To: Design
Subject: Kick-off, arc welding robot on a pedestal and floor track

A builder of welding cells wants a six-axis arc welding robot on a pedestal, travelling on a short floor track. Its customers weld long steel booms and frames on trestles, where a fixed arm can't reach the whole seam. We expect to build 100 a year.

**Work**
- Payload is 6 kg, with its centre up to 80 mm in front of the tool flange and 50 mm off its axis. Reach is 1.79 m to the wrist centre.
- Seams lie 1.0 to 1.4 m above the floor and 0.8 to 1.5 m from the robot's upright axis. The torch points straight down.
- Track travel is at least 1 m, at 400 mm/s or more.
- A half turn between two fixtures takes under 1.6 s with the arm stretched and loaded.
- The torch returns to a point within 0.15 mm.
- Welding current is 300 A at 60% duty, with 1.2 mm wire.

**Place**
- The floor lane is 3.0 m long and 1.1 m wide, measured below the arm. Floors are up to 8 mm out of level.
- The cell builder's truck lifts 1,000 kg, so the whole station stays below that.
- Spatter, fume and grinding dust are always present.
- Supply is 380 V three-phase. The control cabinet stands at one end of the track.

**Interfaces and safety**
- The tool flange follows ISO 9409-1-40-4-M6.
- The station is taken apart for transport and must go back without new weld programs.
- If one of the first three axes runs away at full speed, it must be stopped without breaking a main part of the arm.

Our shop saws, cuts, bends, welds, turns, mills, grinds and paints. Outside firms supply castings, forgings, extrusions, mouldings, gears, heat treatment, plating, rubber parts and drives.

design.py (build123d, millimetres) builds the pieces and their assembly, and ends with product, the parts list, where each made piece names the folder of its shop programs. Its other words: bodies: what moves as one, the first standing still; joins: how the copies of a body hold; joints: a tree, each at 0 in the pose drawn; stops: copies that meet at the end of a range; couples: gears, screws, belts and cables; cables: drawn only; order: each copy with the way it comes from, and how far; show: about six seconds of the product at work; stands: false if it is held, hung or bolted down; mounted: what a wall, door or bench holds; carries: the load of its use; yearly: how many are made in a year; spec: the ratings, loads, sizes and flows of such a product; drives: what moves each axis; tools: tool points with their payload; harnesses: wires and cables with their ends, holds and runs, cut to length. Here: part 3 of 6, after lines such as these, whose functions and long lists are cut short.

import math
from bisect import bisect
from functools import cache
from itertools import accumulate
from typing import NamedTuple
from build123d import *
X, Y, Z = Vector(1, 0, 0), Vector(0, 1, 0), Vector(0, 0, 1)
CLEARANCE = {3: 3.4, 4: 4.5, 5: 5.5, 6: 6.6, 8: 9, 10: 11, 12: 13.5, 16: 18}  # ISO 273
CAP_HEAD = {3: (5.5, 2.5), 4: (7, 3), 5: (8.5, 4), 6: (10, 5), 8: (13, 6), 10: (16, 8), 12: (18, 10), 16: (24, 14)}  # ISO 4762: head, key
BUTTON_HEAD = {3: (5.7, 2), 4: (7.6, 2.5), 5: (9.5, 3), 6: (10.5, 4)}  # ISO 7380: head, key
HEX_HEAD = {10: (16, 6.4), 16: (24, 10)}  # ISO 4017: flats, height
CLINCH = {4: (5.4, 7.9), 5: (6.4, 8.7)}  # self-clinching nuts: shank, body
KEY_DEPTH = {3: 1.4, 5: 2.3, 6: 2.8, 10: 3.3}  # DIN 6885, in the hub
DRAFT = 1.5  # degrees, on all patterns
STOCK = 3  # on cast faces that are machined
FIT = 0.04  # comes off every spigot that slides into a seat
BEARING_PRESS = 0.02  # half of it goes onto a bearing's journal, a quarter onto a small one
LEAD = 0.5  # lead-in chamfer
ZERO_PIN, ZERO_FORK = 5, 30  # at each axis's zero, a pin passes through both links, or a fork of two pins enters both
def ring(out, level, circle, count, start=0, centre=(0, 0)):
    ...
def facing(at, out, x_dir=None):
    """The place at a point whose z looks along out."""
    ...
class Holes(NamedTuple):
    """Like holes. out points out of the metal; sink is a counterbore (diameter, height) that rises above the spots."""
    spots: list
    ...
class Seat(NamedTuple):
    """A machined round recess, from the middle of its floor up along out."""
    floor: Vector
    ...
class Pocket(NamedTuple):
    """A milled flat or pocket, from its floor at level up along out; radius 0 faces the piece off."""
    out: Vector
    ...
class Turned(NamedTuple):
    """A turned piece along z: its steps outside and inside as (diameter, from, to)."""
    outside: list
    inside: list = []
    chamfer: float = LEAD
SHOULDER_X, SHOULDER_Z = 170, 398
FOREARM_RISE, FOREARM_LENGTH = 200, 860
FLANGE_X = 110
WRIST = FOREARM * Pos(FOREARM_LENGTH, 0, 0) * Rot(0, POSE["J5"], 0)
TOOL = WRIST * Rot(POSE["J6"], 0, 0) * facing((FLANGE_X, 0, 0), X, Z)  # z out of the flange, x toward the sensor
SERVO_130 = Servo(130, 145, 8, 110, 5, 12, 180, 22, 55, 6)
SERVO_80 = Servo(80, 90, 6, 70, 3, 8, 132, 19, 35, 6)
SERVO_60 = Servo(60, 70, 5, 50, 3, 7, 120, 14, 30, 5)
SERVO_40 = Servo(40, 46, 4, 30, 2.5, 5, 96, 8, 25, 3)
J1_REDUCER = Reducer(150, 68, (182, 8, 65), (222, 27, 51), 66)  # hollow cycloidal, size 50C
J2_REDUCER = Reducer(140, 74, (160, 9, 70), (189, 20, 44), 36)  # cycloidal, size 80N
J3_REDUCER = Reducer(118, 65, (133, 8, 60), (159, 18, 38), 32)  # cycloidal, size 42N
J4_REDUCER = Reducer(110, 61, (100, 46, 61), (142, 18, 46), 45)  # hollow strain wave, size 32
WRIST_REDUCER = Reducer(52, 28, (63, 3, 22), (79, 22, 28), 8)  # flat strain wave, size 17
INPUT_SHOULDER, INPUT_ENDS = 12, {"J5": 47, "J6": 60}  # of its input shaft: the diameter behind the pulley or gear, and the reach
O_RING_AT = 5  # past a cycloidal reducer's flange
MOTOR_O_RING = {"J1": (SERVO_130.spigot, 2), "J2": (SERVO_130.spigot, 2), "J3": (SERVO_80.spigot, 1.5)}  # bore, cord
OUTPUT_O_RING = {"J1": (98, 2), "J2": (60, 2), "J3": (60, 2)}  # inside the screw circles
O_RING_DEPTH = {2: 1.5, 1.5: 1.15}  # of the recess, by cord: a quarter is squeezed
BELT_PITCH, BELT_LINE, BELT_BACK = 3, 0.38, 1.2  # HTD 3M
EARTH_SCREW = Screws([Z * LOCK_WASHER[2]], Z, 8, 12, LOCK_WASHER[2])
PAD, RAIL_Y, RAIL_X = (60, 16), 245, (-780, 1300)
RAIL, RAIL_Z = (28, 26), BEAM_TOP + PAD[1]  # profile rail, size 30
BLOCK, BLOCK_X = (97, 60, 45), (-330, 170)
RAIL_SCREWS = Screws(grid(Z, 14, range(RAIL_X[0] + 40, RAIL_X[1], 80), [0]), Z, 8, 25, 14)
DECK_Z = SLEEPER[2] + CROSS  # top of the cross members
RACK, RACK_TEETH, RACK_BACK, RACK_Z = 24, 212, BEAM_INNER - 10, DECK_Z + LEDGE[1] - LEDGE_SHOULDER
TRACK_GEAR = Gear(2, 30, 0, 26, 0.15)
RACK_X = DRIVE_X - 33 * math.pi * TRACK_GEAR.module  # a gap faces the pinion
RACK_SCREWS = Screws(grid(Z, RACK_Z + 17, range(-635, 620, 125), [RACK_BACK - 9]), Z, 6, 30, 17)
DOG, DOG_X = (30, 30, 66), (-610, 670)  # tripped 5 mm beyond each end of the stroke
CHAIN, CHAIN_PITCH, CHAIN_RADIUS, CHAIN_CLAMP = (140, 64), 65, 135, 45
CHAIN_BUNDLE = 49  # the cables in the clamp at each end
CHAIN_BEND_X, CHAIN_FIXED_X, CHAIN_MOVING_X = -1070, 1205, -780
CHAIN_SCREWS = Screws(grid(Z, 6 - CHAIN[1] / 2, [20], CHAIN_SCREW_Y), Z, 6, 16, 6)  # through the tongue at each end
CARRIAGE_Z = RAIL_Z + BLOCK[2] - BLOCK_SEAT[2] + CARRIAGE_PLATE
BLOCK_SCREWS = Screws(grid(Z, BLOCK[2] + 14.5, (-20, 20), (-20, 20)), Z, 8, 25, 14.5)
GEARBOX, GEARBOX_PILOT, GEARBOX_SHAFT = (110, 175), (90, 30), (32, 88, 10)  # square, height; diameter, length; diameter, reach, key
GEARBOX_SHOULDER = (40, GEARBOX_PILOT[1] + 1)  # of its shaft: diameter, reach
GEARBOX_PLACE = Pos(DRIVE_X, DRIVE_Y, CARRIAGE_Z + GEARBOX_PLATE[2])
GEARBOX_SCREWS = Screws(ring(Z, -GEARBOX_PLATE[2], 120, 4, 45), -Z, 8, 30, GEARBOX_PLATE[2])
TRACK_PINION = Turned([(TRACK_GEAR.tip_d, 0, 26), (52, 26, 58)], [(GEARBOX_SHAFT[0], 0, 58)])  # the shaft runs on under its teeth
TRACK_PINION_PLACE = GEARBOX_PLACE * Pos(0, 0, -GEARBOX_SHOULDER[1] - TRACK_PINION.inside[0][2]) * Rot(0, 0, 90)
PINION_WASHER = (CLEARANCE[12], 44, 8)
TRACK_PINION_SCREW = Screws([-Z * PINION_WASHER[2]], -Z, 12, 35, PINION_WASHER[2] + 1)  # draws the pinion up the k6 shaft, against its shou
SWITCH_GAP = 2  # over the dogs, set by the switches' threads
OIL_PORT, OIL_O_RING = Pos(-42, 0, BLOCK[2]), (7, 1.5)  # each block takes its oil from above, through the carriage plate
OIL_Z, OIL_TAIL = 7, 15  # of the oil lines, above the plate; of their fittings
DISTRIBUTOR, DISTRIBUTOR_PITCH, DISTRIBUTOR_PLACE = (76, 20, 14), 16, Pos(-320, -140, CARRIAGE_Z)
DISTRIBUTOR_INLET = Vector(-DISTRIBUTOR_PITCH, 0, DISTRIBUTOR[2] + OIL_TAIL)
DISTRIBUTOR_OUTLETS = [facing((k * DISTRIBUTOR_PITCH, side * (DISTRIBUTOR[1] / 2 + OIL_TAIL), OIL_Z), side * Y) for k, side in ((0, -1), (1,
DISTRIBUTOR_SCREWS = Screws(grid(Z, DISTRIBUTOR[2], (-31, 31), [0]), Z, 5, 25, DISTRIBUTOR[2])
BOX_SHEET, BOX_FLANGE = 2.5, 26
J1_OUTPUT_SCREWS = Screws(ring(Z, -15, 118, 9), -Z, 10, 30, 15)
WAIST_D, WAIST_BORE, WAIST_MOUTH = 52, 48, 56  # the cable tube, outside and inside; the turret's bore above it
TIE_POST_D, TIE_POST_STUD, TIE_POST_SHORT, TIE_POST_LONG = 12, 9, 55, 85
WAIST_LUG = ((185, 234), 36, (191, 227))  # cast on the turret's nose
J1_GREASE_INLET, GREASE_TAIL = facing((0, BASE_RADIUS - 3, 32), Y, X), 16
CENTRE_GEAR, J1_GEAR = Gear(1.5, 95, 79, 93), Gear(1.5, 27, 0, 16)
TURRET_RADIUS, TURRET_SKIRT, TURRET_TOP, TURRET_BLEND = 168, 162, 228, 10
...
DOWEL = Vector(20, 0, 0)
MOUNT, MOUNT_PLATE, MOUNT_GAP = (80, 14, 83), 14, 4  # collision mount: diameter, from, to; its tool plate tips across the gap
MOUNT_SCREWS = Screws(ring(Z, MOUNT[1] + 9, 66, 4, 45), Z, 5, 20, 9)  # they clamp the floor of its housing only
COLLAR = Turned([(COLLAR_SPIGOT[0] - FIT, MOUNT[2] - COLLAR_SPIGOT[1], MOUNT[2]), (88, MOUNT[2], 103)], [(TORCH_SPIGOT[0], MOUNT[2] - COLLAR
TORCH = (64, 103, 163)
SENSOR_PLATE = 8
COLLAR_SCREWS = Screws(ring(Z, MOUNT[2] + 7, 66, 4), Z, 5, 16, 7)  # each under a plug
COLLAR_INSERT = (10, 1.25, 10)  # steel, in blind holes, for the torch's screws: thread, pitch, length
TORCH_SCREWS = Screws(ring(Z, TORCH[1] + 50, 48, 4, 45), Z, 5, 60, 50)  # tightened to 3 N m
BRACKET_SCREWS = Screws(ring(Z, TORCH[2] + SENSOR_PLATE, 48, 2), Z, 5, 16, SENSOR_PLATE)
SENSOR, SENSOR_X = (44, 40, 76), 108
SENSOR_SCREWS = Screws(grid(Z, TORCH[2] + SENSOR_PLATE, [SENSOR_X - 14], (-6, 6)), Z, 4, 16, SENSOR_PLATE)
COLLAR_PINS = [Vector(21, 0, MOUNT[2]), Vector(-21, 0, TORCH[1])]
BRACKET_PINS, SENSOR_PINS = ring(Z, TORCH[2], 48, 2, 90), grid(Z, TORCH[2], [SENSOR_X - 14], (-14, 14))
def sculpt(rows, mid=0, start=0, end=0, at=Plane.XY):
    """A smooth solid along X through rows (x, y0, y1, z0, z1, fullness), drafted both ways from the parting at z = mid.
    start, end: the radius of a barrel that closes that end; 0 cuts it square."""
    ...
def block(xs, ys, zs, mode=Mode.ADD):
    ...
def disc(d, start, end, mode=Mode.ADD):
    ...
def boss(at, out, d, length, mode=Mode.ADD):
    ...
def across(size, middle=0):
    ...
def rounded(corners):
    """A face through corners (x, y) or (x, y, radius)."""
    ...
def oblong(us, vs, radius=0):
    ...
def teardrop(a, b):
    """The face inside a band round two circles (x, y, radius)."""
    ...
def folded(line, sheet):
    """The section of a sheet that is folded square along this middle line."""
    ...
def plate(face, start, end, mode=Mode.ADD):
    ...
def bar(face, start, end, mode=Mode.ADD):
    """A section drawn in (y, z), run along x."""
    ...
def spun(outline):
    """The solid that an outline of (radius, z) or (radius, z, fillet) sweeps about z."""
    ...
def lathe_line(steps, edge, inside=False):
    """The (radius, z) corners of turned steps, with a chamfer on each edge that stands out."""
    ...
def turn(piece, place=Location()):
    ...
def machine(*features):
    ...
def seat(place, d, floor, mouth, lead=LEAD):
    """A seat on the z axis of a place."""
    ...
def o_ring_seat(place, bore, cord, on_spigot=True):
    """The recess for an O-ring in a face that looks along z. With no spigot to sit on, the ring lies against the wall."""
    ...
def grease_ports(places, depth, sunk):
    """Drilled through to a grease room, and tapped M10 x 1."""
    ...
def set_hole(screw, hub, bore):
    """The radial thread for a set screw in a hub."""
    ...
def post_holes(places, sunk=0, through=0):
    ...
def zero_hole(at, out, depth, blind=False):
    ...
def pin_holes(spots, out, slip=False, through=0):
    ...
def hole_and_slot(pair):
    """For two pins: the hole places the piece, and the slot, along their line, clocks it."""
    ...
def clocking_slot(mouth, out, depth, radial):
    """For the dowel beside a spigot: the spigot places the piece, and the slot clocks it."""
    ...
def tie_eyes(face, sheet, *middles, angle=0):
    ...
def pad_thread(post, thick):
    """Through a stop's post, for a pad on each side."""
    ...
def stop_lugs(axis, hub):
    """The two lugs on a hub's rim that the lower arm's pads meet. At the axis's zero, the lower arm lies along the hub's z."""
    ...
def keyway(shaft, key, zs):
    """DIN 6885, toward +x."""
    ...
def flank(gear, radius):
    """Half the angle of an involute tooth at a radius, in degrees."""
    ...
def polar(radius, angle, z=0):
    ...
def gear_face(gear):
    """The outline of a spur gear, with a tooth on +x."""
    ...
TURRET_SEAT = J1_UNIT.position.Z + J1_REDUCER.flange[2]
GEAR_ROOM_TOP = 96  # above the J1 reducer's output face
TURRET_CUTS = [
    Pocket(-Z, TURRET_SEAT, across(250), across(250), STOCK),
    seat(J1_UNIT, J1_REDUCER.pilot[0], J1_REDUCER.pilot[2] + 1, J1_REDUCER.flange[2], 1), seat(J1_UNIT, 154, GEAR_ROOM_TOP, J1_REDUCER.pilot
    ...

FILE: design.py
def turret_skin():
    (inner, outer), (wide, narrow) = SHOULDER_FACES, SHOULDER_RADII
    with BuildPart() as skin:
        add(Rot(0, 0, 180) * spun([(0, TURRET_SEAT - 2 * STOCK), (TURRET_RADIUS, TURRET_SEAT - 2 * STOCK), (TURRET_RADIUS, TURRET_TOP + 6, 14), (0, TURRET_TOP + 6)]))
        extrude(Plane.XZ * oblong(across(3 * TURRET_RADIUS), (0, TURRET_TOP + 4.5)), TURRET_RADIUS + 1, both=True, taper=1, mode=Mode.INTERSECT)
        add(sculpt(TURRET_ROWS, at=UPRIGHT))
        fillet(skin.edges(Select.NEW).filter_by_position(Axis.Z, TURRET_SKIRT, SHOULDER_Z), TURRET_BLEND)
        add(facing((SHOULDER_X, 0, SHOULDER_Z), Y, Z) * spun([(0, inner - STOCK), (wide - 2, inner - STOCK), (wide, 0), (wide - 1, 14, 30), (narrow, outer + STOCK), (0, outer + STOCK)]))
        extrude(Plane.XZ * oblong(WAIST_LUG[0], WAIST_LUG[2], 4), WAIST_LUG[1] / 2, both=True, taper=DRAFT)
        fillet(skin.edges(Select.NEW), 3)
        stop_lugs("J2", Pos(SHOULDER_X, 0, SHOULDER_Z))
    return skin.part


def turret_room():
    """The cored room under the skirt and in the upright, with its print."""
    skirt, roof, hub, foot = TURRET_RADIUS - 10, TURRET_TOP - 13, 118, TURRET_SEAT - STOCK
    with BuildPart() as room:
        add(Rot(0, 0, 180) * spun([(0, foot - 30), (225, foot - 22), (225, TURRET_SKIRT - 1.5), (skirt, TURRET_SKIRT + 1), (skirt - 2, roof, 8), (hub - 26, roof, 8), (hub - 26, foot + 44, 8),
                                   (hub - 4, foot + 31, 6), (hub - 2, foot), (0, foot)]))
        boss(J1_MOTOR.position, -Z, 64, 64, Mode.SUBTRACT)
        add(sculpt(TURRET_ROOM_ROWS, at=UPRIGHT))
        boss((SHOULDER_X, -80, SHOULDER_Z), Y, 2 * SHOULDER_RADII[0] - 14, 160, Mode.SUBTRACT)
    return room.part


def make_turret():
    with BuildPart() as turret:
        add(turret_skin())
        add(turret_room(), mode=Mode.SUBTRACT)
        machine(*TURRET_CUTS)
    return turret.part


def pinion(blank, gear, key, set_screw=None):
    (hub, _, top), shaft = blank.outside[1], blank.inside[0][0]
    with BuildPart() as part:
        turn(blank)
        plate(Face(Wire.make_circle(gear.tip_d)) - gear_face(gear), gear.start, gear.end, Mode.SUBTRACT)
        keyway(shaft, key, (0, top))
        if set_screw:
            machine(set_hole(set_screw, hub, shaft))
    return part.part


def make_j1_pinion():
    return pinion(J1_PINION, J1_GEAR, SERVO_130.key, J1_PINION_SET)


def make_track_pinion():
    return pinion(TRACK_PINION, TRACK_GEAR, GEARBOX_SHAFT[2])


def make_pinion_washer():
    return make_ring(*PINION_WASHER)


CABLE_PLATE_CUTS = [post_holes(CABLE_PLATE_POSTS, through=BRACKET_PLATE)]


def make_cable_plate():
    with BuildPart() as bracket:
        plate(rounded([(x, y, 10) for x, y in CABLE_PLATE]), TURRET_TOP, TURRET_TOP + BRACKET_PLATE)
        machine(CABLE_PLATE_SCREWS.clearance(), *CABLE_PLATE_CUTS)
    return bracket.part


def tie_post_blank(length):
    return Turned([(6, -TIE_POST_STUD, -2), (4.6, -2, 0), (TIE_POST_D, 0, length)])


def tie_post_eye(length):
    """Takes the cable tie, and the bar that screws the post in."""
    return Holes([Vector(TIE_POST_D / 2, 0, length - 10)], X, 5, TIE_POST_D)


def make_tie_post(length=TIE_POST_SHORT):
    with BuildPart() as post:
        turn(tie_post_blank(length))
        machine(tie_post_eye(length))
    return post.part


def make_long_tie_post():
    return make_tie_post(TIE_POST_LONG)


SPOOL_HUB_PLACE = facing(SPOOL_CENTRE - Y * 40, Y)


def make_spool_bracket():
    (x0, x1), toe = SPOOL_FOOT
    t, face, knee, c = BRACKET_PLATE, SPOOL_HUB_PLACE.position.Y, TURRET_TOP + 45, SPOOL_CENTRE
    with BuildPart() as bracket:
        bar(folded([(toe, TURRET_TOP + t / 2), (face - t / 2, TURRET_TOP + t / 2), (face - t / 2, knee)], t), x0, x1)
        arm = rounded([(x0, knee), (x1, knee), (x1, knee + 30, 20), (c.X, c.Z + 45, 30), (c.X - 45, c.Z + 20, 20), (c.X - 45, c.Z - 30, 20)])
        extrude(Plane.XZ.offset(-face) * arm, t, dir=-Y)
        machine(SPOOL_SCREWS.clearance(), tie_eyes(face, t, SPOOL_TIE, angle=109), Holes([SPOOL_HUB_PLACE.position], Y, CLEARANCE[12], t))
    return bracket.part


LINER_BORE = Holes([Vector(LINER_GUIDE[0] / 2, 0, LINER_Z)], X, 8, LINER_GUIDE[0])
LINER_GUIDE_CUTS = [*(Pocket(Z, LINER_GUIDE_SCREWS.grip, xs, across(LINER_GUIDE[1] + 24), LINER_GUIDE[2] - LINER_GUIDE_SCREWS.grip, 8) for xs in ((-46, -16), (16, 46))),
                    LINER_GUIDE_SCREWS.clearance(), LINER_CLAMP.tapped(7)]


def make_liner_guide():
    with BuildPart() as guide:
        block(across(LINER_GUIDE[0]), across(LINER_GUIDE[1]), (0, LINER_GUIDE[2]))
        machine(LINER_BORE, *LINER_GUIDE_CUTS)
    return guide.part


# ---------------------------------------------------------------- lower arm
LOWER_DRAINS = Holes([Vector(96, 38, SCOOPS[0][2]), Vector(670, 44, SCOOPS[1][2])], Z, 8, 42)  # they also bolt the casting to the machine
LOWER_CUTS = [seat(J2_OUTPUT, J2_REDUCER.output, 0, 6, 0), seat(J3_OUTPUT, J3_REDUCER.output, 0, 6, 0),
              o_ring_seat(J2_OUTPUT, *OUTPUT_O_RING["J2"], False), o_ring_seat(J3_OUTPUT, *OUTPUT_O_RING["J3"], False),
              *(seat(place, d + 1, 0, CAP_SHEET + 1, 0) for place, d in zip(CAP_PLACES, CAP_D)),
              J2_OUTPUT_SCREWS.at(J2_OUTPUT).clearance(12), J3_OUTPUT_SCREWS.at(J3_OUTPUT).clearance(9), CAP_SCREWS.at(*CAP_PLACES).tapped(),
              *(Holes([cap.position], Z, 10, cap.position.Z - hub.position.Z, 1) for cap, hub in zip(CAP_PLACES, (J2_OUTPUT, J3_OUTPUT))),
              post_holes(LOWER_POSTS, 6), LOWER_PLUGS.tapped(14)._replace(sink=(14, 5)), EARTH_SCREW.at(LOWER_EARTH).tapped()._replace(sink=(18, 6)),
              *(pad_thread(post, stop.post[1]) for stop, post in STOP_POSTS.items()),
              *(zero_hole((hub[0] + x, y, floor), Z, 38) for (hub, _, floor), (x, y) in zip(SCOOPS, (J2_ZERO, J3_ZERO)))]


def lower_arm_skin():
    root = 38  # from the pads into the link
    with BuildPart() as skin:
        add(sculpt(LOWER_ROWS, LOWER_PARTING, *LOWER_HUBS))
        for stop, post in STOP_POSTS.items():
            section = oblong(*[across(size + 2 * root * math.tan(math.radians(1))) for size in stop.post], 5)
            extrude(post * Pos(0, 0, root) * section, -root - stop.pad[0] / 2 - 1.5, taper=1)
            fillet(skin.edges(Select.NEW), 3)
    return skin.part


def scoop(hub, tip, floor):
    """The recess round a hub's screws, from which the cable way starts; it runs on outward as a core print."""
    with BuildPart() as recess:
        grown = [(x, y, r + 4) for x, y, r in (hub, tip)]
        loft([Pos(0, 0, floor) * teardrop(hub, tip), Pos(0, 0, floor + 80) * teardrop(*grown)], ruled=True)
        fillet(recess.faces().sort_by(Axis.Z)[0].edges(), 4)
    return recess.part


def lower_arm_room():
    with BuildPart() as room:
        add(sculpt(LOWER_ROOM_ROWS, 134))
        add([scoop(*s) for s in SCOOPS])
    return room.part


def make_lower_arm():
    with BuildPart() as arm:
        add(lower_arm_skin())
        add(lower_arm_room(), mode=Mode.SUBTRACT)
        machine(LOWER_DRAINS, *LOWER_CUTS)
    return arm.part


def hub_cap(d):
    with BuildPart() as cap:
        with BuildSketch():
            Circle(d / 2)
            Circle(12, mode=Mode.SUBTRACT)
        extrude(amount=CAP_SHEET)
        machine(CAP_SCREWS.clearance())
    return cap.part


def make_shoulder_cap():
    return hub_cap(CAP_D[0])


def make_elbow_cap():
    return hub_cap(CAP_D[1])


# ---------------------------------------------------------------- elbow
GLAND_PLACE = facing((GLAND_AT[0], GLAND_FACES[0], GLAND_AT[1]), -Y)

ELBOW_CUTS = [
    Seat(Vector(0, ELBOW_FACES[0], 0), -Y, 2 * ELBOW_RADIUS + 6, STOCK),
    seat(J3_UNIT, J3_REDUCER.flange[0] + 3, J3_REDUCER.flange[2], 7), seat(J3_UNIT, J3_REDUCER.pilot[0], J3_REDUCER.length + 3, J3_REDUCER.flange[2], 1), J3_CASE_SCREWS.at(J3_UNIT).tapped(),
    seat(GLAND_PLACE, 52, 0, 12, 0), Holes([GLAND_PLACE.position], -Y, GLAND[0] - GLAND[1], GLAND_FACES[1] - GLAND_FACES[0]), Holes([GLAND_PLACE.position], -Y, GLAND[0], 14, GLAND[1], True),
    seat(J3_MOTOR, 108, 0, 34, 0), o_ring_seat(J3_MOTOR, *MOTOR_O_RING["J3"]), seat(J3_MOTOR, SERVO_80.spigot, -20, -O_RING_DEPTH[1.5], 0.3),
    *grease_ports([J3_VENT], 54, 6), SERVO_80.screws(16).at(J3_MOTOR).tapped(), post_holes(ELBOW_POSTS[:1], 8, 20),
    seat(J4_AXIS, 170, HOUSING_X[1], HOUSING_X[1] + STOCK, 0), seat(J4_UNIT, J4_REDUCER.flange[0], J4_REDUCER.flange[2], 4), J4_CASE_SCREWS.at(J4_UNIT).tapped(),
    Pocket(-X, HOUSING_X[0], across(140), (142, 320), STOCK, 12), BACK_PLATE_SCREWS.tapped(),
    Pocket(Z, FEEDER_Z, (5, 125), across(130), 7), FEEDER_PLATE_SCREWS.tapped(),
    Holes([BELT_PORT.position], Y, BELT_PLUG[0], 23, BELT_PLUG[1], sink=(BELT_PLUG[2] + 2, 6)),
    zero_hole((-J3_ZERO[1], ELBOW_FACES[0], J3_ZERO[0]), -Y, 10, True), zero_hole((HOUSING_X[1], 0, FOREARM_RISE + J4_ZERO), X, 10, True)]


def drafted(rows):
    """A body along x that parts at y = 0, with draft on its flat ends too."""
    return sculpt(rows, at=Plane.XZ) & extrude(Plane.XZ * oblong((rows[0][0] + 0.2, rows[-1][0] - 0.2), (0, 400)), 100, both=True, taper=1, mode=Mode.PRIVATE).solid()


def elbow_skin():
    (near, far), r = GLAND_FACES, ELBOW_RADIUS
    with BuildPart() as skin:
        add(drafted(HOUSING_ROWS))
        add(sculpt(NECK_ROWS, at=UPRIGHT))
        add(drafted(CHIN_ROWS))
        add(facing((0, 0, 0), Y, -X) * spun([(0, ELBOW_FACES[0] - STOCK), (r - 2.5, ELBOW_FACES[0] - STOCK), (r, 0), (r - 1, 12, 10), (0, 12)]))
        add(facing((GLAND_AT[0], 0, GLAND_AT[1]), Y, -X) * spun([(0, near - 2), (24, near - 2), (26, 0), (25, far, 4), (0, far)]))
        stop_lugs("J3", Rot(0, 180, 0))
    return skin.part


def elbow_room():
    with BuildPart() as room:
        add(drafted(HOUSING_ROOM_ROWS))
        add(sculpt(NECK_ROOM_ROWS, at=UPRIGHT))
    return room.part


def make_elbow_housing():
    with BuildPart() as elbow:
        add(elbow_skin())
        add(elbow_room(), mode=Mode.SUBTRACT)
        machine(*ELBOW_CUTS)
    return elbow.part


BACK_PLATE_CUTS = [seat(J4_AXIS, BEARING_6809[1] + FIT / 2, HOUSING_X[0] - BEARING_6809[2] - 1, HOUSING_X[0]),  # the bearing's outer ring floats in it
                   seat(J4_AXIS, J4_SEAL[1], BACK_PLATE_X - 1, HOUSING_X[0] - BEARING_6809[2] - 1),
                   Pocket(-X, BACK_PLATE_X + J4_PLATE[2], across(J4_PLATE[1] + 0.5), (J4_MOTOR.position.Z - J4_PLATE[0] / 2 - J4_TRAVEL - 0.5, FEEDER_Z + 8), J4_PLATE[2], 6),
                   seat(J4_MOTOR, SERVO_60.spigot + 1, -BACK_PLATE[2] - 1, -J4_PLATE[2], 0), J4_PLATE_SCREWS.at(J4_MOTOR).tapped(BACK_PLATE[2] - J4_PLATE[2]),
                   BACK_PLATE_SCREWS.clearance(), post_holes(ELBOW_POSTS[1:], through=BACK_PLATE[2])]


def make_back_plate():
    wide, high, thick, radius = BACK_PLATE
    with BuildPart() as back:
        with BuildSketch(Plane.YZ.offset(BACK_PLATE_X)):
            with Locations((0, BACK_PLATE_Z)):
                RectangleRounded(wide, high, radius)
        extrude(amount=thick)
        machine(*BACK_PLATE_CUTS)
    return back.part


J4_PLATE_CUTS = [J4_MOTOR_SCREWS.tapped(J4_PLATE[2])]


def make_j4_motor_plate():
    with BuildPart() as carrier:
        with BuildSketch():
            RectangleRounded(J4_PLATE[0], J4_PLATE[1], 10)
            Circle(SERVO_60.spigot / 2 + 0.15, mode=Mode.SUBTRACT)
            with Locations(*J4_PLATE_SCREWS.spots):
                SlotCenterToCenter(2 * J4_TRAVEL, CLEARANCE[5], mode=Mode.SUBTRACT)
        extrude(amount=-J4_PLATE[2])
        machine(*J4_PLATE_CUTS)
    return carrier.part


DRIVE_TUBE_CUTS = [SET_SLOT, set_hole(DRIVE_TUBE_SET, DRIVE_TUBE.outside[-1][0], J4_REDUCER.bore)]


def make_drive_tube():
    with BuildPart() as tube:
        turn(DRIVE_TUBE)
        machine(*DRIVE_TUBE_CUTS)
    return tube.part


J4_FLANGE_CUTS = [J4_OUTPUT_SCREWS.at(J4_AXIS.inverse() * J4_UNIT).clearance(6), ROOT_SCREWS.at(WRIST_AXIS.inverse()).tapped(15),
                  zero_hole((0, J4_ZERO, ROOT_X[0]), Z, 15), Holes([Vector(0, ROOT_DOWEL, ROOT_X[0])], Z, 6, 7, blind=True, reamed=True)]


def make_j4_flange():
    with BuildPart() as flange:
        turn(J4_FLANGE)
        machine(*J4_FLANGE_CUTS)
    return flange.part


def make_j4_cable_tube():
    d, wall, start, end = J4_TUBE
    with BuildPart() as tube:
        turn(Turned([(d - FIT, start, end)], [(d - 2 * wall, start, end)]))
    return tube.part


FEEDER_PLATE_CUTS = [FEEDER_PLATE_SCREWS.clearance()._replace(countersink=13.44), FEEDER_SCREWS.at(FEEDER).tapped(FEEDER_PLATE[2])]  # ISO 15065 countersinks


def make_feeder_plate():
    xs, wide, thick = FEEDER_PLATE
    with BuildPart() as shelf:
        plate(oblong(xs, across(wide), 12), FEEDER_Z, FEEDER_Z + thick)
        machine(*FEEDER_PLATE_CUTS)
    return shelf.part


def make_feeder_insulator():
    xs, wide, _ = FEEDER_PLATE
    with BuildPart() as sheet:
        plate(oblong((xs[0] - 3, xs[1] + 3), across(wide + 6), 15), -FEEDER_INSULATOR, 0)
        machine(FEEDER_SCREWS.clearance())
    return sheet.part


# ---------------------------------------------------------------- forearm
def cheek_cuts(side):
    """The cover's seat, the motor bay and its window on one side of the forearm."""
    out, x = side * Y, WRIST_MOTOR_X[side]
    ((back, front), (low, high)), (step, raised) = BAY, BAY_STEP
    return [Pocket(out, side * CHEEK_Y, (COVER_X, COVER_X + 55), (-65, 110), 22, 12), Pocket(out, side * CHEEK_Y, (COVER_X + 30, 925), (-62, 105), 22, 12),
            Pocket(out, side * BAY_Y, (back, step), (low, high), CHEEK_Y - BAY_Y, 6), Pocket(out, side * BAY_Y, (step - 15, front), (raised, high), CHEEK_Y - BAY_Y, 6),
            Pocket(out, side * 30, (x - 24, x + 24), (BAY[1][0] + 2, WRIST_MOTOR_Z + 21.5), BAY_Y - 30, 5.5),
            MOTOR_PLATE_SCREWS.at(WRIST_MOTOR[side]).tapped(10), COVER_SCREWS[side].tapped()]


FORK_TIP = Pos(FOREARM_LENGTH, 0, 0)
FORK_SEATS = [seat(FORK_TIP * J5_UNIT, WRIST_REDUCER.pilot[0], 15, WRIST_REDUCER.flange[1]),  # bored in line; the bearing's outer ring floats in the second
              seat(FORK_TIP * CROSS_AXIS, BEARING_6811[1] + FIT / 2, 47, CHEEK_Y)]
FOREARM_CUTS = [
    *cheek_cuts(-1), seat(FORK_TIP * J5_UNIT, WRIST_REDUCER.flange[0] + 2, WRIST_REDUCER.flange[1], 34), *FORK_SEATS,
    J5_CASE_SCREWS.at(FORK_TIP * J5_UNIT).tapped(6), Pocket(-Y, -30, (BAY[0][0] + 2, 500), (BAY[1][0] + 2, 20), BAY_Y - 30, 5.5), post_holes([FOREARM_POST], 8, 7),
    *cheek_cuts(1), zero_hole((FOREARM_LENGTH + J5_ZERO, CHEEK_Y, 0), Y, CHEEK_Y - FORK_GAP / 2),
    zero_hole((ROOT_X[0], 0, J4_ZERO), -X, ROOT_SCREWS.grip), clocking_slot(Vector(ROOT_X[0], 0, ROOT_DOWEL), -X, ROOT_SCREWS.grip, Z),
    Pocket(-X, ROOT_X[0], across(170), across(170), 2 * STOCK), seat(WRIST_AXIS, 76, ROOT_X[0] + 5, ROOT_X[0]), ROOT_SCREWS.clearance()._replace(spots=[s - X * ROOT_SCREWS.grip for s in ROOT_SCREWS.spots], out=-X)]
ROOT_RELIEF = Seat(Vector(ROOT_X[1] + 5, 0, 0), -X, 126, 6)  # what a disc cutter leaves, facing the flange for the screws' heads
CHEEK_WELLS = [*((x, z, d, 60) for x, d in ((451, 17), (618, 26), (700, 26)) for z in (8, 44)), (792, 13, 32, 58)]  # x, z, diameter, floor: under the covers, for the bolts that hold the casting on the machine
FOREARM_BOLTS = [Holes([Vector(x, side * floor, z) for x, z, _, floor in CHEEK_WELLS], side * Y, 8, 16) for side in (-1, 1)]


@cache
def forearm_form():
    """The forearm with both covers on."""
    return sculpt(FOREARM_ROWS, end=FORK_RADIUS, at=Plane.XZ)


def forearm_skin():
    back, front = ROOT_X
    with BuildPart() as skin:
        add(forearm_form())
        add(WRIST_AXIS * spun([(0, back - STOCK - 2), (ROOT_D / 2, back - STOCK + 1), (ROOT_D / 2, front, 2), (0, front + 3)]))
        for x, z, d, floor in CHEEK_WELLS:
            well = spun([(0, floor), (d / 2 - 1, floor, 2), (d / 2, 90), (0, 90)])
            add([facing((x, 0, z), side * Y) * well for side in (-1, 1)], mode=Mode.SUBTRACT)
    return skin.part


def fork_slot():
    """The cored gap between the cheeks, with its print."""
    with BuildPart() as slot:
        extrude(Plane.XZ * rounded(FORK_SLOT), FORK_GAP / 2, both=True, taper=2)
        root = [e for e in slot.edges() if abs(abs(e.center().Y) - FORK_GAP / 2) < 0.1 and e.center().X < FORK_SLOT[0][0]]
        fillet(root, 14)
    return slot.part


def forearm_room():
    return sculpt(FOREARM_ROOM_ROWS, at=Plane.XZ)


def make_forearm():
    with BuildPart() as forearm:
        add(forearm_skin())
        add([forearm_room(), fork_slot()], mode=Mode.SUBTRACT)
        add(facing(ROOT_RELIEF.floor, ROOT_RELIEF.out) * make_ring(ROOT_RELIEF.d, ROOT_D + 2, ROOT_RELIEF.height), mode=Mode.SUBTRACT)
        machine(*FOREARM_BOLTS, *FOREARM_CUTS)
    return forearm.part


def cover_skin(side, seam=CHEEK_Y):
    """A cheek's skin from the seam outward."""
    with BuildPart() as skin:
        add(forearm_form())
        extrude(Plane.XZ.offset(-side * seam) * oblong((COVER_X + 0.5, 950), (-100, 150)), 30, dir=side * Y, taper=3, mode=Mode.INTERSECT)
    return skin.part


def cover_room(side):
    """The cored room along the belt, over the motor bay and over the wrist's hub, with its print."""
    motor, hub, bay, waist = (WRIST_MOTOR_X[side], WRIST_MOTOR_Z, 18), (FOREARM_LENGTH, 0), (510, 22, 46), (FOREARM_LENGTH - 170, 27, 22)
    with BuildPart() as room:
        for ends, roof in (((motor, (*hub, 18)), COVER_ROOF[1]), ((bay, waist), COVER_ROOF[0]), (((*hub, 34), (FOREARM_LENGTH - 35, 4, 26)), COVER_ROOF[0] - 2)):
            levels = ((CHEEK_Y - 16, 2), (CHEEK_Y - COVER_STOCK, 0), (roof, 2))
            hollow = Solid.make_loft([(Plane.XZ.offset(-side * y) * teardrop(*[(x, z, r - lean) for x, z, r in ends])).outer_wire() for y, lean in levels], ruled=True)
            add(hollow.fillet(2, hollow.faces().sort_by(Axis((0, 0, 0), side * Y))[-1].edges()))
    return room.part


def cheek_cover(side):
    """Bedded on the forearm in liquid gasket."""
    with BuildPart() as cover:
        add(cover_skin(side))
        add(cover_room(side), mode=Mode.SUBTRACT)
        machine(COVER_SCREWS[side].clearance(16))
    return cover.part


def make_right_cover():
    return cheek_cover(-1)


def make_left_cover():
    return cheek_cover(1)


WRIST_MOTOR_SCREWS = SERVO_40.screws(10)
MOTOR_PLATE_CUTS = [WRIST_MOTOR_SCREWS.tapped(MOTOR_PLATE[2])]


def make_motor_plate():
    with BuildPart() as carrier:
        with BuildSketch():
            RectangleRounded(MOTOR_PLATE[0], MOTOR_PLATE[1], 5)
            Circle(SERVO_40.spigot / 2 + 0.15, mode=Mode.SUBTRACT)
            with Locations(*[(s.X, s.Y) for s in MOTOR_PLATE_SCREWS.spots]):
                SlotOverall(8, CLEARANCE[4], mode=Mode.SUBTRACT)  # the plate slides to tension the belt
        extrude(amount=-MOTOR_PLATE[2])
        machine(*MOTOR_PLATE_CUTS)
    return carrier.part


# ---------------------------------------------------------------- wrist and tool, made pieces
WRIST_CUTS = [J6_CASE_SCREWS.at(J6_UNIT).tapped(), J5_OUTPUT_SCREWS.at(J5_UNIT).clearance(),
              seat(J5_UNIT, 66, 2, 15, 0), seat(J5_UNIT, WRIST_REDUCER.output, 0, 2),
              seat(CROSS_AXIS, 66, WRIST_FLAT, WRIST_D / 2 + 1, 0), seat(CROSS_AXIS, 36, -24, WRIST_FLAT), TRUNNION_SCREWS.at(CROSS_AXIS).tapped(),
              *(zero_hole((x, WRIST_D / 2, 0), Y, 3.5, True) for x in (J5_ZERO, FLANGE_X + J6_ZERO - ZERO_FORK))]


def wrist_lines():
    """The wrist body's turned outside, domed at the back, and its blind bore."""
    outside = [(0, WRIST_X[0]), (WRIST_D / 2, WRIST_X[0], WRIST_DOME)] + lathe_line(WRIST_BODY.outside, LEAD)[2:]
    d, floor, _ = WRIST_BODY.inside[0]
    return outside, [(0, floor), (d / 2, floor)] + lathe_line(WRIST_BODY.inside, LEAD, True)[2:]


def make_wrist_body():
    outside, inside = wrist_lines()
    with BuildPart() as wrist:
        revolve(WRIST_AXIS * Rot(0, 0, 90) * (Plane.XZ * rounded(outside + inside[::-1])), Axis.X)
        machine(*WRIST_CUTS)
    return wrist.part


TRUNNION_CUTS = [TRUNNION_SCREWS.clearance(6)]


def make_trunnion():
    with BuildPart() as trunnion:
        turn(TRUNNION)
        machine(*TRUNNION_CUTS)
    return trunnion.part


def make_cross_shaft():
    with BuildPart() as shaft:
        turn(CROSS_SHAFT)
        machine(*CROSS_KEYSEATS)
    return shaft.part


def make_spacer():
    with BuildPart() as spacer:
        turn(SPACER)
    return spacer.part


TOOL_FLANGE_CUTS = [J6_OUTPUT_SCREWS.at(TOOL.inverse() * WRIST * J6_UNIT).clearance(17), ADAPTER_SCREWS.tapped(), Holes([DOWEL], Z, 6, 8, blind=True, reamed=True)]


def make_tool_flange():
    with BuildPart() as flange:
        turn(TOOL_FLANGE)
        machine(*TOOL_FLANGE_CUTS)
    return flange.part


ADAPTER_CUTS = [ADAPTER_SCREWS.clearance(7), MOUNT_SCREWS.tapped(14), clocking_slot(DOWEL + Z * 14, Z, 14, X),
                zero_hole((0, -ADAPTER.outside[1][0] / 2, J6_ZERO), -Y, 6, True)]


def make_tool_adapter():
    with BuildPart() as adapter:
        turn(ADAPTER)
        machine(*ADAPTER_CUTS)
    return adapter.part


INSERT_HOLES = Holes(TORCH_SCREWS.tapped().spots, Z, COLLAR_INSERT[0], COLLAR_INSERT[2], COLLAR_INSERT[1], True)
COLLAR_CUTS = [COLLAR_SCREWS.clearance(TORCH[1] - MOUNT[2] - COLLAR_SCREWS.grip), INSERT_HOLES, *(pin_holes([pin], out, True) for pin, out in zip(COLLAR_PINS, (-Z, Z)))]


def make_insulating_collar():
    with BuildPart() as collar:
        turn(COLLAR)
        machine(*COLLAR_CUTS)
    return collar.part


SENSOR_BRACKET_CUTS = [BRACKET_SCREWS.clearance(), SENSOR_SCREWS.clearance(),
                       *(cut for pins in (BRACKET_PINS, SENSOR_PINS) for cut in hole_and_slot(pin_holes([pin + Z * SENSOR_PLATE for pin in pins], Z, True, SENSOR_PLATE)))]


def make_sensor_bracket():
    with BuildPart() as bracket:
        with BuildSketch(Plane.XY.offset(TORCH[2])):
            Circle(TORCH[0] / 2 + 1)
            add(oblong((0, SENSOR_X - 4), across(SENSOR[1]), 4))
            Circle(14, mode=Mode.SUBTRACT)
        extrude(amount=SENSOR_PLATE)
        machine(*SENSOR_BRACKET_CUTS)
    return bracket.part


# ---------------------------------------------------------------- standard parts
def hexagon(flats, start, end, mode=Mode.ADD):
    plate(rounded([tuple(polar(flats / math.sqrt(3), 60 * k))[:2] for k in range(6)]), start, end, mode)


@cache
def make_screw(standard, size, length):
    r, tip = size / 2, min(0.12 * size, 0.6)
    shank = [(0, -length), (r - tip, -length), (r, tip - length)]
    with BuildPart() as screw:
        if standard == "ISO4762":
            head, key = CAP_HEAD[size]
            add(spun(shank + [(r, 0), (head / 2, 0), (head / 2, 0.9 * size), (0.45 * head, size), (0, size)]))
            hexagon(key, 0.45 * size, size, Mode.SUBTRACT)
        elif standard == "ISO7380":
            head, key = BUTTON_HEAD[size]
            add(spun(shank + [(r, 0), (head / 2, 0), (head / 2, 0.12 * size), (0.43 * head, 0.36 * size), (0.6 * key, 0.55 * size), (0, 0.55 * size)]))
            hexagon(key, 0.2 * size, size, Mode.SUBTRACT)
        elif standard == "ISO10642":
            add(spun(shank + [(r, -0.62 * size), (1.12 * size, 0), (0, 0)]))
            hexagon(BUTTON_HEAD[size][1], -0.44 * size, 0, Mode.SUBTRACT)
        else:
            add(spun(shank + [(r, 0), (0, 0)]))
            if standard == "ISO4017":
                hexagon(HEX_HEAD[size][0], 0, HEX_HEAD[size][1])
            else:
                hexagon(size / 2, -size / 2, 0, Mode.SUBTRACT)
    return screw.part


def make_nut(height=14.8, size=16, flats=24):
    with BuildPart() as nut:
        hexagon(flats, 0, height)
        disc(size, 0, height, Mode.SUBTRACT)
    return nut.part


def make_lock_nut():
    """ISO 7040, M12."""
    with BuildPart() as nut:
        add(make_nut(10.8, 12, 18))
        add(spun([(6, 10.8), (8.4, 10.8), (7.2, 14.4), (6, 14.4)]))
    return nut.part


@cache
def make_clinch_nut(size):
    shank, body = CLINCH[size]
    with BuildPart() as nut:
        turn(Turned([(shank, -0.9, 0), (body, 0, 2)], [(size, -0.9, 2)], 0))
    return nut.part


def make_earth_stud():
    with BuildPart() as stud:
        add(spun([(0, 0), (2.5, 0), (2.5, 11.4), (1.9, 12), (0, 12)]))
    return stud.part


@cache
def make_ring(bore, outside, width):
    """A washer, a shaft seal or one ring of a bearing."""
    with BuildPart() as part:
        disc(outside, 0, width)
        disc(bore, 0, width, Mode.SUBTRACT)
    return part.part


def ball_track(bore, outside, width, play=0, mode=Mode.ADD):
    with Locations((0, 0, width / 2)):
        Torus((bore + outside) / 4, 0.14 * (outside - bore) + play, mode=mode)


def make_inner_ring(bore, outside, width):
    with BuildPart() as part:
        add(make_ring(bore, bore + 0.32 * (outside - bore), width))
        ball_track(bore, outside, width, 0.03, Mode.SUBTRACT)
    return part.part


def make_outer_ring(bore, outside, width):
    """With its balls and seals."""
    with BuildPart() as part:
        add(make_ring(bore + 0.68 * (outside - bore), outside, width))
        with Locations((0, 0, 0.3)):
            add(make_ring(bore + 0.32 * (outside - bore) + 0.06, outside, width - 0.6))
        ball_track(bore, outside, width)
    return part.part


def make_o_ring(bore, cord=2):
    with BuildPart() as part:
        Torus((bore + cord) / 2, cord / 2)
    return part.part


def make_pin(d, length):
    """A dowel or a plain plug."""
    with BuildPart() as pin:
        turn(Turned([(d, 0, length)], chamfer=d / 10))
    return pin.part


def make_key():
    side, length = CROSS_KEY
    with BuildPart() as key:
        with BuildSketch():
            SlotOverall(length, side)
        extrude(amount=side)
    return key.part


def make_feeder_bush():
    with BuildPart() as bush:
        turn(FEEDER_BUSH)
    return bush.part


def make_anchor():
    """What stands above the floor."""
    with BuildPart() as stud:
        turn(Turned([(16, 0, 75)], chamfer=1))
    return stud.part


def make_buffer(d, height, edge):
    with BuildPart() as buffer:
        add(spun([(0, -14), (5, -14), (5, 0), (d / 2, 0), (d / 2, height, edge), (0, height)]))
    return buffer.part


def make_grease_nipple():
    with BuildPart() as nipple:
        add(spun([(0, -6), (5, -6), (5, 3), (2.4, 5), (2.4, 7), (3.3, 8.5), (2, 11), (0, 11)]))
        hexagon(11, 0, 4)
    return nipple.part


def make_grease_inlet():
    """A nipple whose tail takes a tube."""
    with BuildPart() as inlet:
        add(make_grease_nipple())
        disc(8.5, -GREASE_TAIL, -6)
    return inlet.part


def make_grease_fitting():
    with BuildPart() as fitting:
        turn(Turned([(6, -7, 0), (9, 0, GREASE_TAIL)]))
        hexagon(10, 0, 8)
    return fitting.part


def make_screw_plug(thread=10, pitch=1, head=14, length=8):
    """DIN 908."""
    with BuildPart() as plug:
        turn(Turned([(thread, -length, 0), (head, 0, 3)], chamfer=pitch / 2))
        hexagon(thread / 2, -2, 3, Mode.SUBTRACT)
    return plug.part


def make_edge_bush():
    """Lines the turret's mouth, and turns with the harness."""
    with BuildPart() as bush:
        add(spun([(WAIST_BORE / 2 - 1, -8, 2), (WAIST_MOUTH / 2, -8), (WAIST_MOUTH / 2, 0), (WAIST_BORE / 2 - 1, 0, 4)]))
    return bush.part


def make_blanking_plug():
    with BuildPart() as plug:
        turn(Turned([(8.4, -8, 0), (12, 0, 2)]))
    return plug.part


def make_grommet(bore, groove, rim):
    with BuildPart() as grommet:
        turn(Turned([(rim, -BOX_SHEET - 3, -BOX_SHEET), (groove, -BOX_SHEET, 0), (rim, 0, 3)], [(bore, -BOX_SHEET - 3, 3)], 1))
    return grommet.part


def make_cable_clip(bore, height):
    with BuildPart() as clip:
        turn(Turned([(6, -TIE_POST_STUD, 0), (9, 0, height - bore / 2)]))
        boss((0, -5, height), Y, bore + 5, 10)
        boss((0, -5, height), Y, bore, 10, Mode.SUBTRACT)
    return clip.part


def make_gland():
    with BuildPart() as gland:
        turn(Turned([(GLAND[0], -10, 0), (39, 0, 11)], chamfer=1))
        hexagon(41, 0, 5)
        disc(GLAND[2], -10, 11, Mode.SUBTRACT)
    return gland.part


# ---------------------------------------------------------------- bought drives
def motor_section(m):
    """A square with its corners turned off and scalloped for the screws."""
    with BuildSketch() as face:
        Rectangle(m.square, m.square)
        Circle(m.circle / 2 + 1, mode=Mode.INTERSECT)
        with PolarLocations(m.circle / 2 + m.screw, 4, 45):
            Circle(2.1 * m.screw, mode=Mode.SUBTRACT)
    return face.sketch


def motor_socket(m, mouth, d):
    d = min(d, 0.35 * m.square)
    boss(mouth, -Y, d, 14)
    boss(mouth, -Y, d - 3, 2, Mode.SUBTRACT)


@cache
def make_servo_stator(m):
    with BuildPart() as stator:
        with BuildSketch():
            Rectangle(m.square, m.square)
            Circle(m.circle / 2 + 1.2 * m.screw, mode=Mode.INTERSECT)
        extrude(amount=m.flange)
        plate(motor_section(m), m.flange, m.brake[0])
        turn(Turned([(m.spigot - FIT, -m.spigot_length, 1)]))
        motor_socket(m, m.sockets[0], 22)
        disc(0.5 * m.square + 1, m.flange + 3, m.brake[0] - 6, Mode.SUBTRACT)
        disc(m.shaft + FIT, -m.spigot_length, m.brake[0], Mode.SUBTRACT)
        machine(m.screws(0).clearance())
    return stator.part


@cache
def make_servo_rotor(m):
    """Shaft with key, magnets, brake disc and code disc."""
    middle = sum(m.brake) / 2
    with BuildPart() as rotor:
        turn(Turned([(m.shaft - FIT / 2, -m.shaft_length, m.brake[1] + 9)]))
        disc(0.5 * m.square, m.flange + 3.5, m.brake[0] - 6.5)
        disc(0.6 * m.square, middle - 2, middle + 2)
        disc(0.4 * m.square, m.brake[1] + 6, m.brake[1] + 8)
        if m.key:
            block((0, m.shaft / 2 + KEY_DEPTH[m.key] - 0.3), across(m.key - FIT / 2), (2 - m.shaft_length, -10))
        if m.shaft > 14:
            disc(6, -m.shaft_length, 19 - m.shaft_length, Mode.SUBTRACT)
    return rotor.part


@cache
def make_servo_brake(m):
    middle = sum(m.brake) / 2
    with BuildPart() as brake:
        plate(motor_section(m), *m.brake)
        disc(0.6 * m.square + 2, middle - 2.1, middle + 2.1, Mode.SUBTRACT)
        disc(m.shaft + 1, *m.brake, Mode.SUBTRACT)
    return brake.part


@cache
def make_servo_encoder(m):
    with BuildPart() as encoder:
        add(spun([(0, m.brake[1]), (0.47 * m.square, m.brake[1]), (0.47 * m.square, m.length, 0.04 * m.square), (0, m.length)]))
        motor_socket(m, m.sockets[1], 16)
        disc(0.4 * m.square + 2, m.brake[1], m.brake[1] + 11, Mode.SUBTRACT)
    return encoder.part


def make_reducer_case(r, screws, sealed=False):
    with BuildPart() as case:
        turn(Turned([(r.pilot[0] - FIT, *r.pilot[1:])]))
        turn(Turned([(r.flange[0] - FIT, *r.flange[1:])]))
        disc(r.pilot[0] - 2, r.flange[1], r.pilot[2])
        if sealed:
            disc(r.output + FIT, 0, r.length, Mode.SUBTRACT)
            with Locations((0, 0, r.flange[2] + O_RING_AT - 1.4)):
                add(make_ring(r.pilot[0] - 3, r.pilot[0] + 1, 2.8), mode=Mode.SUBTRACT)
        else:
            disc(r.output + FIT, 0, r.length / 2 + 0.5, Mode.SUBTRACT)
            disc(0.75 * r.output + 0.2, r.length / 2, 0.72 * r.length + 0.1, Mode.SUBTRACT)
            disc(max(r.bore, INPUT_SHOULDER) + FIT, 0, r.length, Mode.SUBTRACT)
        disc(r.output + 6.1, 0.36 * r.length - 2.05, 0.36 * r.length + 2.05, Mode.SUBTRACT)  # race of the output bearing
        machine(screws.clearance())
    return case.part


def make_reducer_output(r, *circles, cycloidal=False):
    length = r.length if cycloidal else r.length / 2
    with BuildPart() as output:
        turn(Turned([(r.output - FIT, 0, length)]))
        disc(r.output + 6, 0.36 * r.length - 2, 0.36 * r.length + 2)
        if r.bore > 8:
            disc(r.bore if cycloidal else r.bore - 7, 0, length, Mode.SUBTRACT)
        else:
            disc(r.bore + FIT, length - 5, length, Mode.SUBTRACT)
        machine(*[screws.tapped() for screws in circles])
    return output.part

def make_j1_reducer_output():
    """Grease rises through the bores of its three crankshafts."""
    with BuildPart() as output:
        add(make_reducer_output(J1_REDUCER, J1_OUTPUT_SCREWS, cycloidal=True))
        machine(Holes(ring(Z, 0, 86, 3, 100), -Z, 8, J1_REDUCER.length))
    return output.part


def input_keyseat(end):
    return CROSS_KEYSEATS[0]._replace(floor=Vector(CROSS_KEYSEATS[0].floor.X, 0, end - 2 - CROSS_KEY[1] / 2))


def make_wave_generator(r, end, shoulder=0):
    """A hollow one has a slot for a set screw, a solid one a keyseat and a shoulder."""
    with BuildPart() as generator:
        turn(Turned([(0.75 * r.output, r.length / 2 + 1, 0.72 * r.length), (r.bore - FIT / 2, 0.72 * r.length, end)]))
        if r.bore > 8:
            disc(r.bore - 9, 0, end, Mode.SUBTRACT)
            machine(SET_SLOT._replace(floor=Vector(0, DRIVE_TUBE_SET.length - DRIVE_TUBE_SET.spots[0].Y, J4_UNIT.position.X - DRIVE_TUBE_SET.spots[0].Z), out=-Y))
        else:
            disc(r.bore - FIT / 2, r.length / 2 - 4, r.length / 2 + 2)
            disc(INPUT_SHOULDER, r.length / 2 + 2, shoulder)
            machine(input_keyseat(end))
    return generator.part


def make_input_gear(r, m, screw):
    """Supplied with a cycloidal reducer; it sits on the motor's shaft."""
    end = screw.spots[0].Z
    with BuildPart() as gear:
        turn(Turned([(r.bore - 2, end, -8)], [(CLEARANCE[6], end, -m.shaft_length), (m.shaft, -m.shaft_length, -8)]))
        keyway(m.shaft, m.key, (-m.shaft_length, -8))
    return gear.part


def make_centre_gear():
    top = GEAR_ROOM_TOP + 11
    with BuildPart() as gear:
        turn(Turned([(J1_REDUCER.bore - 2 * FIT, 40, J1_REDUCER.length + 0.1), (72, J1_REDUCER.length + 0.1, CENTRE_GEAR.end), (65, CENTRE_GEAR.end, top - 10), (BEARING_6812[0] + BEARING_PRESS / 2, top - 10, top)]))
        plate(gear_face(CENTRE_GEAR), CENTRE_GEAR.start, CENTRE_GEAR.end)
        disc(WAIST_D + 2, 0, top, Mode.SUBTRACT)
    return gear.part


def pulley_radius(teeth):
    return teeth * BELT_PITCH / math.tau - BELT_LINE


def make_pulley(teeth, bore, hub, width, set_screw, flanged=True, key=0):
    """HTD 3M stock pulley; hub is (diameter, length), and z starts at its end."""
    r, start = pulley_radius(teeth), hub[1] + flanged
    with BuildPart() as pulley:
        with BuildSketch(Plane.XY.offset(start)):
            Circle(r)
            with PolarLocations(r - 0.3, teeth):
                Circle(0.95, mode=Mode.SUBTRACT)
        extrude(amount=width)
        disc(hub[0], 0, start)
        if flanged:
            disc(2 * r + 4, start - 1, start)
            disc(2 * r + 4, start + width, start + width + 1)
        disc(bore, 0, start + width + 1, Mode.SUBTRACT)
        if key:
            keyway(bore, key, (0, start + width + 1))
        machine(set_hole(set_screw, hub[0], bore))
    return pulley.part


def make_belt(a, b, zs):
    """Round two pulleys (x, y, teeth), without its teeth"""
    inner, outer = (teardrop(*[(x, y, pulley_radius(teeth) + back) for x, y, teeth in (a, b)]) for back in (0.02, BELT_BACK))
    with BuildPart() as belt:
        plate(outer, *zs)
        plate(inner, *zs, Mode.SUBTRACT)
    return belt.part


def make_mitre_gear():
    """Straight bevel stock gear; its cones meet at the origin, and its hub points to +z."""
    r, m = MITRE.pitch_d / 2, MITRE.module
    spur = MITRE._replace(teeth=MITRE.teeth * math.sqrt(2))  # the tooth form on the back cone
    small = 1 - MITRE.end / (r * math.sqrt(2))

    def on_back_cone(height, side=0):
        return polar(r + height / math.sqrt(2), side * flank(spur, spur.pitch_d / 2 + height) * math.sqrt(2), r - height / math.sqrt(2))

    heights = [-1.4 * m, -0.5 * m, 0, 0.5 * m, m]
    form = [on_back_cone(h, -1) for h in heights] + [on_back_cone(h, 1) for h in heights[::-1]]
    form = [p * (2 * r / (p.X + p.Z)) for p in form]
    tooth = Solid.make_loft([Wire.make_polygon([p * k for p in form]) for k in (0.99, small + 0.01)], ruled=True)
    root = on_back_cone(-1.25 * m)
    with BuildPart() as gear:
        add(spun([(4, root.Z * small), (root.X * small, root.Z * small), (root.X, root.Z), (MITRE_HUB / 2, root.Z + root.X - MITRE_HUB / 2), (MITRE_HUB / 2, MITRE_BACK), (4, MITRE_BACK)]))
        with PolarLocations(0, MITRE.teeth):
            add(tooth)
        keyway(8, CROSS_KEY[0], (0, MITRE_BACK))
        machine(set_hole(MITRE_SET, MITRE_HUB, 8))
    return gear.part


def make_gearbox_case():
    square, height = GEARBOX
    with BuildPart() as case:
        plate(oblong(across(square), across(square), 12), 0, 30)
        disc(square - 4, 30, height - 50)
        plate(oblong(across(SERVO_130.square), across(SERVO_130.square), 16), height - 50, height)
        turn(Turned([(GEARBOX_PILOT[0], -GEARBOX_PILOT[1], 1)]))
        disc(GEARBOX_SHOULDER[0] + FIT, -GEARBOX_PILOT[1], 30, Mode.SUBTRACT)
        disc(80.1, 29.9, 95.1, Mode.SUBTRACT)
        disc(44.1, 95, height, Mode.SUBTRACT)
        disc(SERVO_130.spigot, height - 6, height, Mode.SUBTRACT)
        machine(GEARBOX_SCREWS.tapped(), SERVO_130.screws(25).at(Pos(0, 0, height)).tapped())
    return case.part


GEARBOX_END = TRACK_PINION_SCREW.at(GEARBOX_PLACE.inverse() * TRACK_PINION_PLACE).tapped()  # DIN 332 DR M12


def make_gearbox_output():
    (d, reach, key), (wide, shoulder) = GEARBOX_SHAFT, GEARBOX_SHOULDER
    with BuildPart() as shaft:
        turn(Turned([(d + BEARING_PRESS / 2, -reach, -shoulder), (wide, -shoulder, 30), (80, 30, 95)]))
        block((0, d / 2 + KEY_DEPTH[key] - 0.3), across(key - FIT / 2), (3 - reach, -shoulder - 4))
        machine(GEARBOX_END)
    return shaft.part


def make_gearbox_input():
    m = SERVO_130
    with BuildPart() as sleeve:
        turn(Turned([(44, 95.5 - GEARBOX[1], -8)]))
        disc(m.shaft, -m.shaft_length, -8, Mode.SUBTRACT)
        keyway(m.shaft, m.key, (-m.shaft_length, -8))
    return sleeve.part


def rail_section(play=0):
    w, h = RAIL[0] / 2 + play, RAIL[1] + play
    side = [(w, 0), (w, 8 + play), (w - 4, 12), (w - 4, 15), (w, 19 - play), (w, h - 2), (w - 2, h)]
    return rounded(side + [(-y, z) for y, z in side[::-1]])


def make_rail():
    with BuildPart() as rail:
        bar(rail_section(), *RAIL_X)
        machine(RAIL_SCREWS.clearance(RAIL[1] - RAIL_SCREWS.grip))
    return rail.part


def make_guide_block():
    long, wide, high = BLOCK
    with BuildPart() as runner:
        block(across(long - 27), across(wide), (6, high))
        block(across(long), across(wide - 2), (6, high - 2))
        boss(OIL_PORT.position, -Z, 12.5, 2)
        bar(rail_section(0.05), *across(long), Mode.SUBTRACT)
        machine(BLOCK_SCREWS.tapped(), o_ring_seat(OIL_PORT, *OIL_O_RING, False), Holes([OIL_PORT.position], Z, 2, high - RAIL[1]))
    return runner.part


def make_rack():
    m, slope = TRACK_GEAR.module, math.tan(math.radians(20))
    pitch, line = math.pi * m, RACK_BACK - RACK + m
    tooth = [(pitch / 4 - 1.25 * m * slope, 1.25 * m), (pitch / 4 + m * slope, -m), (0.75 * pitch - m * slope, -m), (0.75 * pitch + 1.25 * m * slope, 1.25 * m)]
    teeth = [(RACK_X + k * pitch + x, line + y) for k in range(RACK_TEETH) for x, y in tooth]
    end = RACK_X + RACK_TEETH * pitch
    with BuildPart() as rack:
        plate(rounded([(RACK_X, RACK_BACK), (RACK_X, line + 1.25 * m), *teeth, (end, line + 1.25 * m), (end, RACK_BACK)]), RACK_Z, RACK_Z + RACK)
        machine(RACK_SCREWS.clearance(RACK - RACK_SCREWS.grip))
    return rack.part


# ---------------------------------------------------------------- bought equipment
def chain_run(length, z):
    """Straight links from the bend at x = 0, ending in a mounting tongue."""
    wide, high = CHAIN
    block((0, length), across(wide), (z - high / 2, z + high / 2))
    block((0, length), across(wide - 16), (z - high / 2 + 4, z + high / 2 - 4), Mode.SUBTRACT)
    with Locations(*[(x, 0, z) for x in range(CHAIN_PITCH, length - 10, CHAIN_PITCH)]):
        Box(9, wide - 16, high, mode=Mode.SUBTRACT)
    block((length - 4, length + 60), across(wide), (z - high / 2, z - high / 2 + CHAIN_SCREWS.grip))
    bar(oblong(across(CHAIN_BUNDLE + 10), (z - high / 2, z + CHAIN_BUNDLE / 2 + 5), 5), length + CHAIN_CLAMP - 7, length + CHAIN_CLAMP + 7)  # strain relief clamp
    boss((length + CHAIN_CLAMP - 7, 0, z), X, CHAIN_BUNDLE, 14, Mode.SUBTRACT)
    machine(CHAIN_SCREWS.at(Pos(length, 0, z)).clearance())


def make_chain_lower_run():
    with BuildPart() as chain:
        chain_run(CHAIN_FIXED_X - CHAIN_BEND_X, 0)
    return chain.part


def make_chain_upper_run():
    wide, high = CHAIN
    with BuildPart() as chain:
        with BuildSketch(Plane.YZ):
            Rectangle(wide, high)
            Rectangle(wide - 16, high - 8, mode=Mode.SUBTRACT)
        revolve(axis=Axis((0, 0, CHAIN_RADIUS), Y), revolution_arc=180)
        with Locations(*[Pos(0, 0, CHAIN_RADIUS) * Rot(0, a, 0) * Pos(0, 0, -CHAIN_RADIUS) for a in range(20, 180, 28)]):
            Box(9, wide - 16, high + 4, mode=Mode.SUBTRACT)
        chain_run(CHAIN_MOVING_X - CHAIN_BEND_X, 2 * CHAIN_RADIUS)
        block((-2 * CHAIN_RADIUS, 0), across(wide), (-high, high / 2 + 0.5), Mode.SUBTRACT)
    return chain.part


def make_proximity_switch():
    with BuildPart() as switch:
        turn(Turned([(12, DECK_Z + DOG[2] + SWITCH_GAP - CARRIAGE_Z, 14)]))
        hexagon(17, 0, 4)
    return switch.part


def make_oiler():
    with BuildPart() as oiler:
        turn(Turned([(5, RACK_Z + RACK + 3 - CARRIAGE_Z, -12), (10, -12, 20)]))
        hexagon(13, 0, 6)
    return oiler.part


def make_oil_elbow():
    with BuildPart() as elbow:
        turn(Turned([(6, -7, 0), (9, 0, OIL_Z + 5)]))
        hexagon(10, 0, 2.5)
        boss((0, 0, OIL_Z), X, 8, OIL_TAIL)
    return elbow.part


def make_oil_distributor():
    long, wide, high = DISTRIBUTOR
    with BuildPart() as distributor:
        plate(oblong(across(long), across(wide), 2), 0, high)
        for mouth in (Pos(DISTRIBUTOR_INLET), *DISTRIBUTOR_OUTLETS):
            turn(Turned([(10, -OIL_TAIL - 1, -6), (8, -6, 0)]), mouth)
        machine(DISTRIBUTOR_SCREWS.clearance())
    return distributor.part
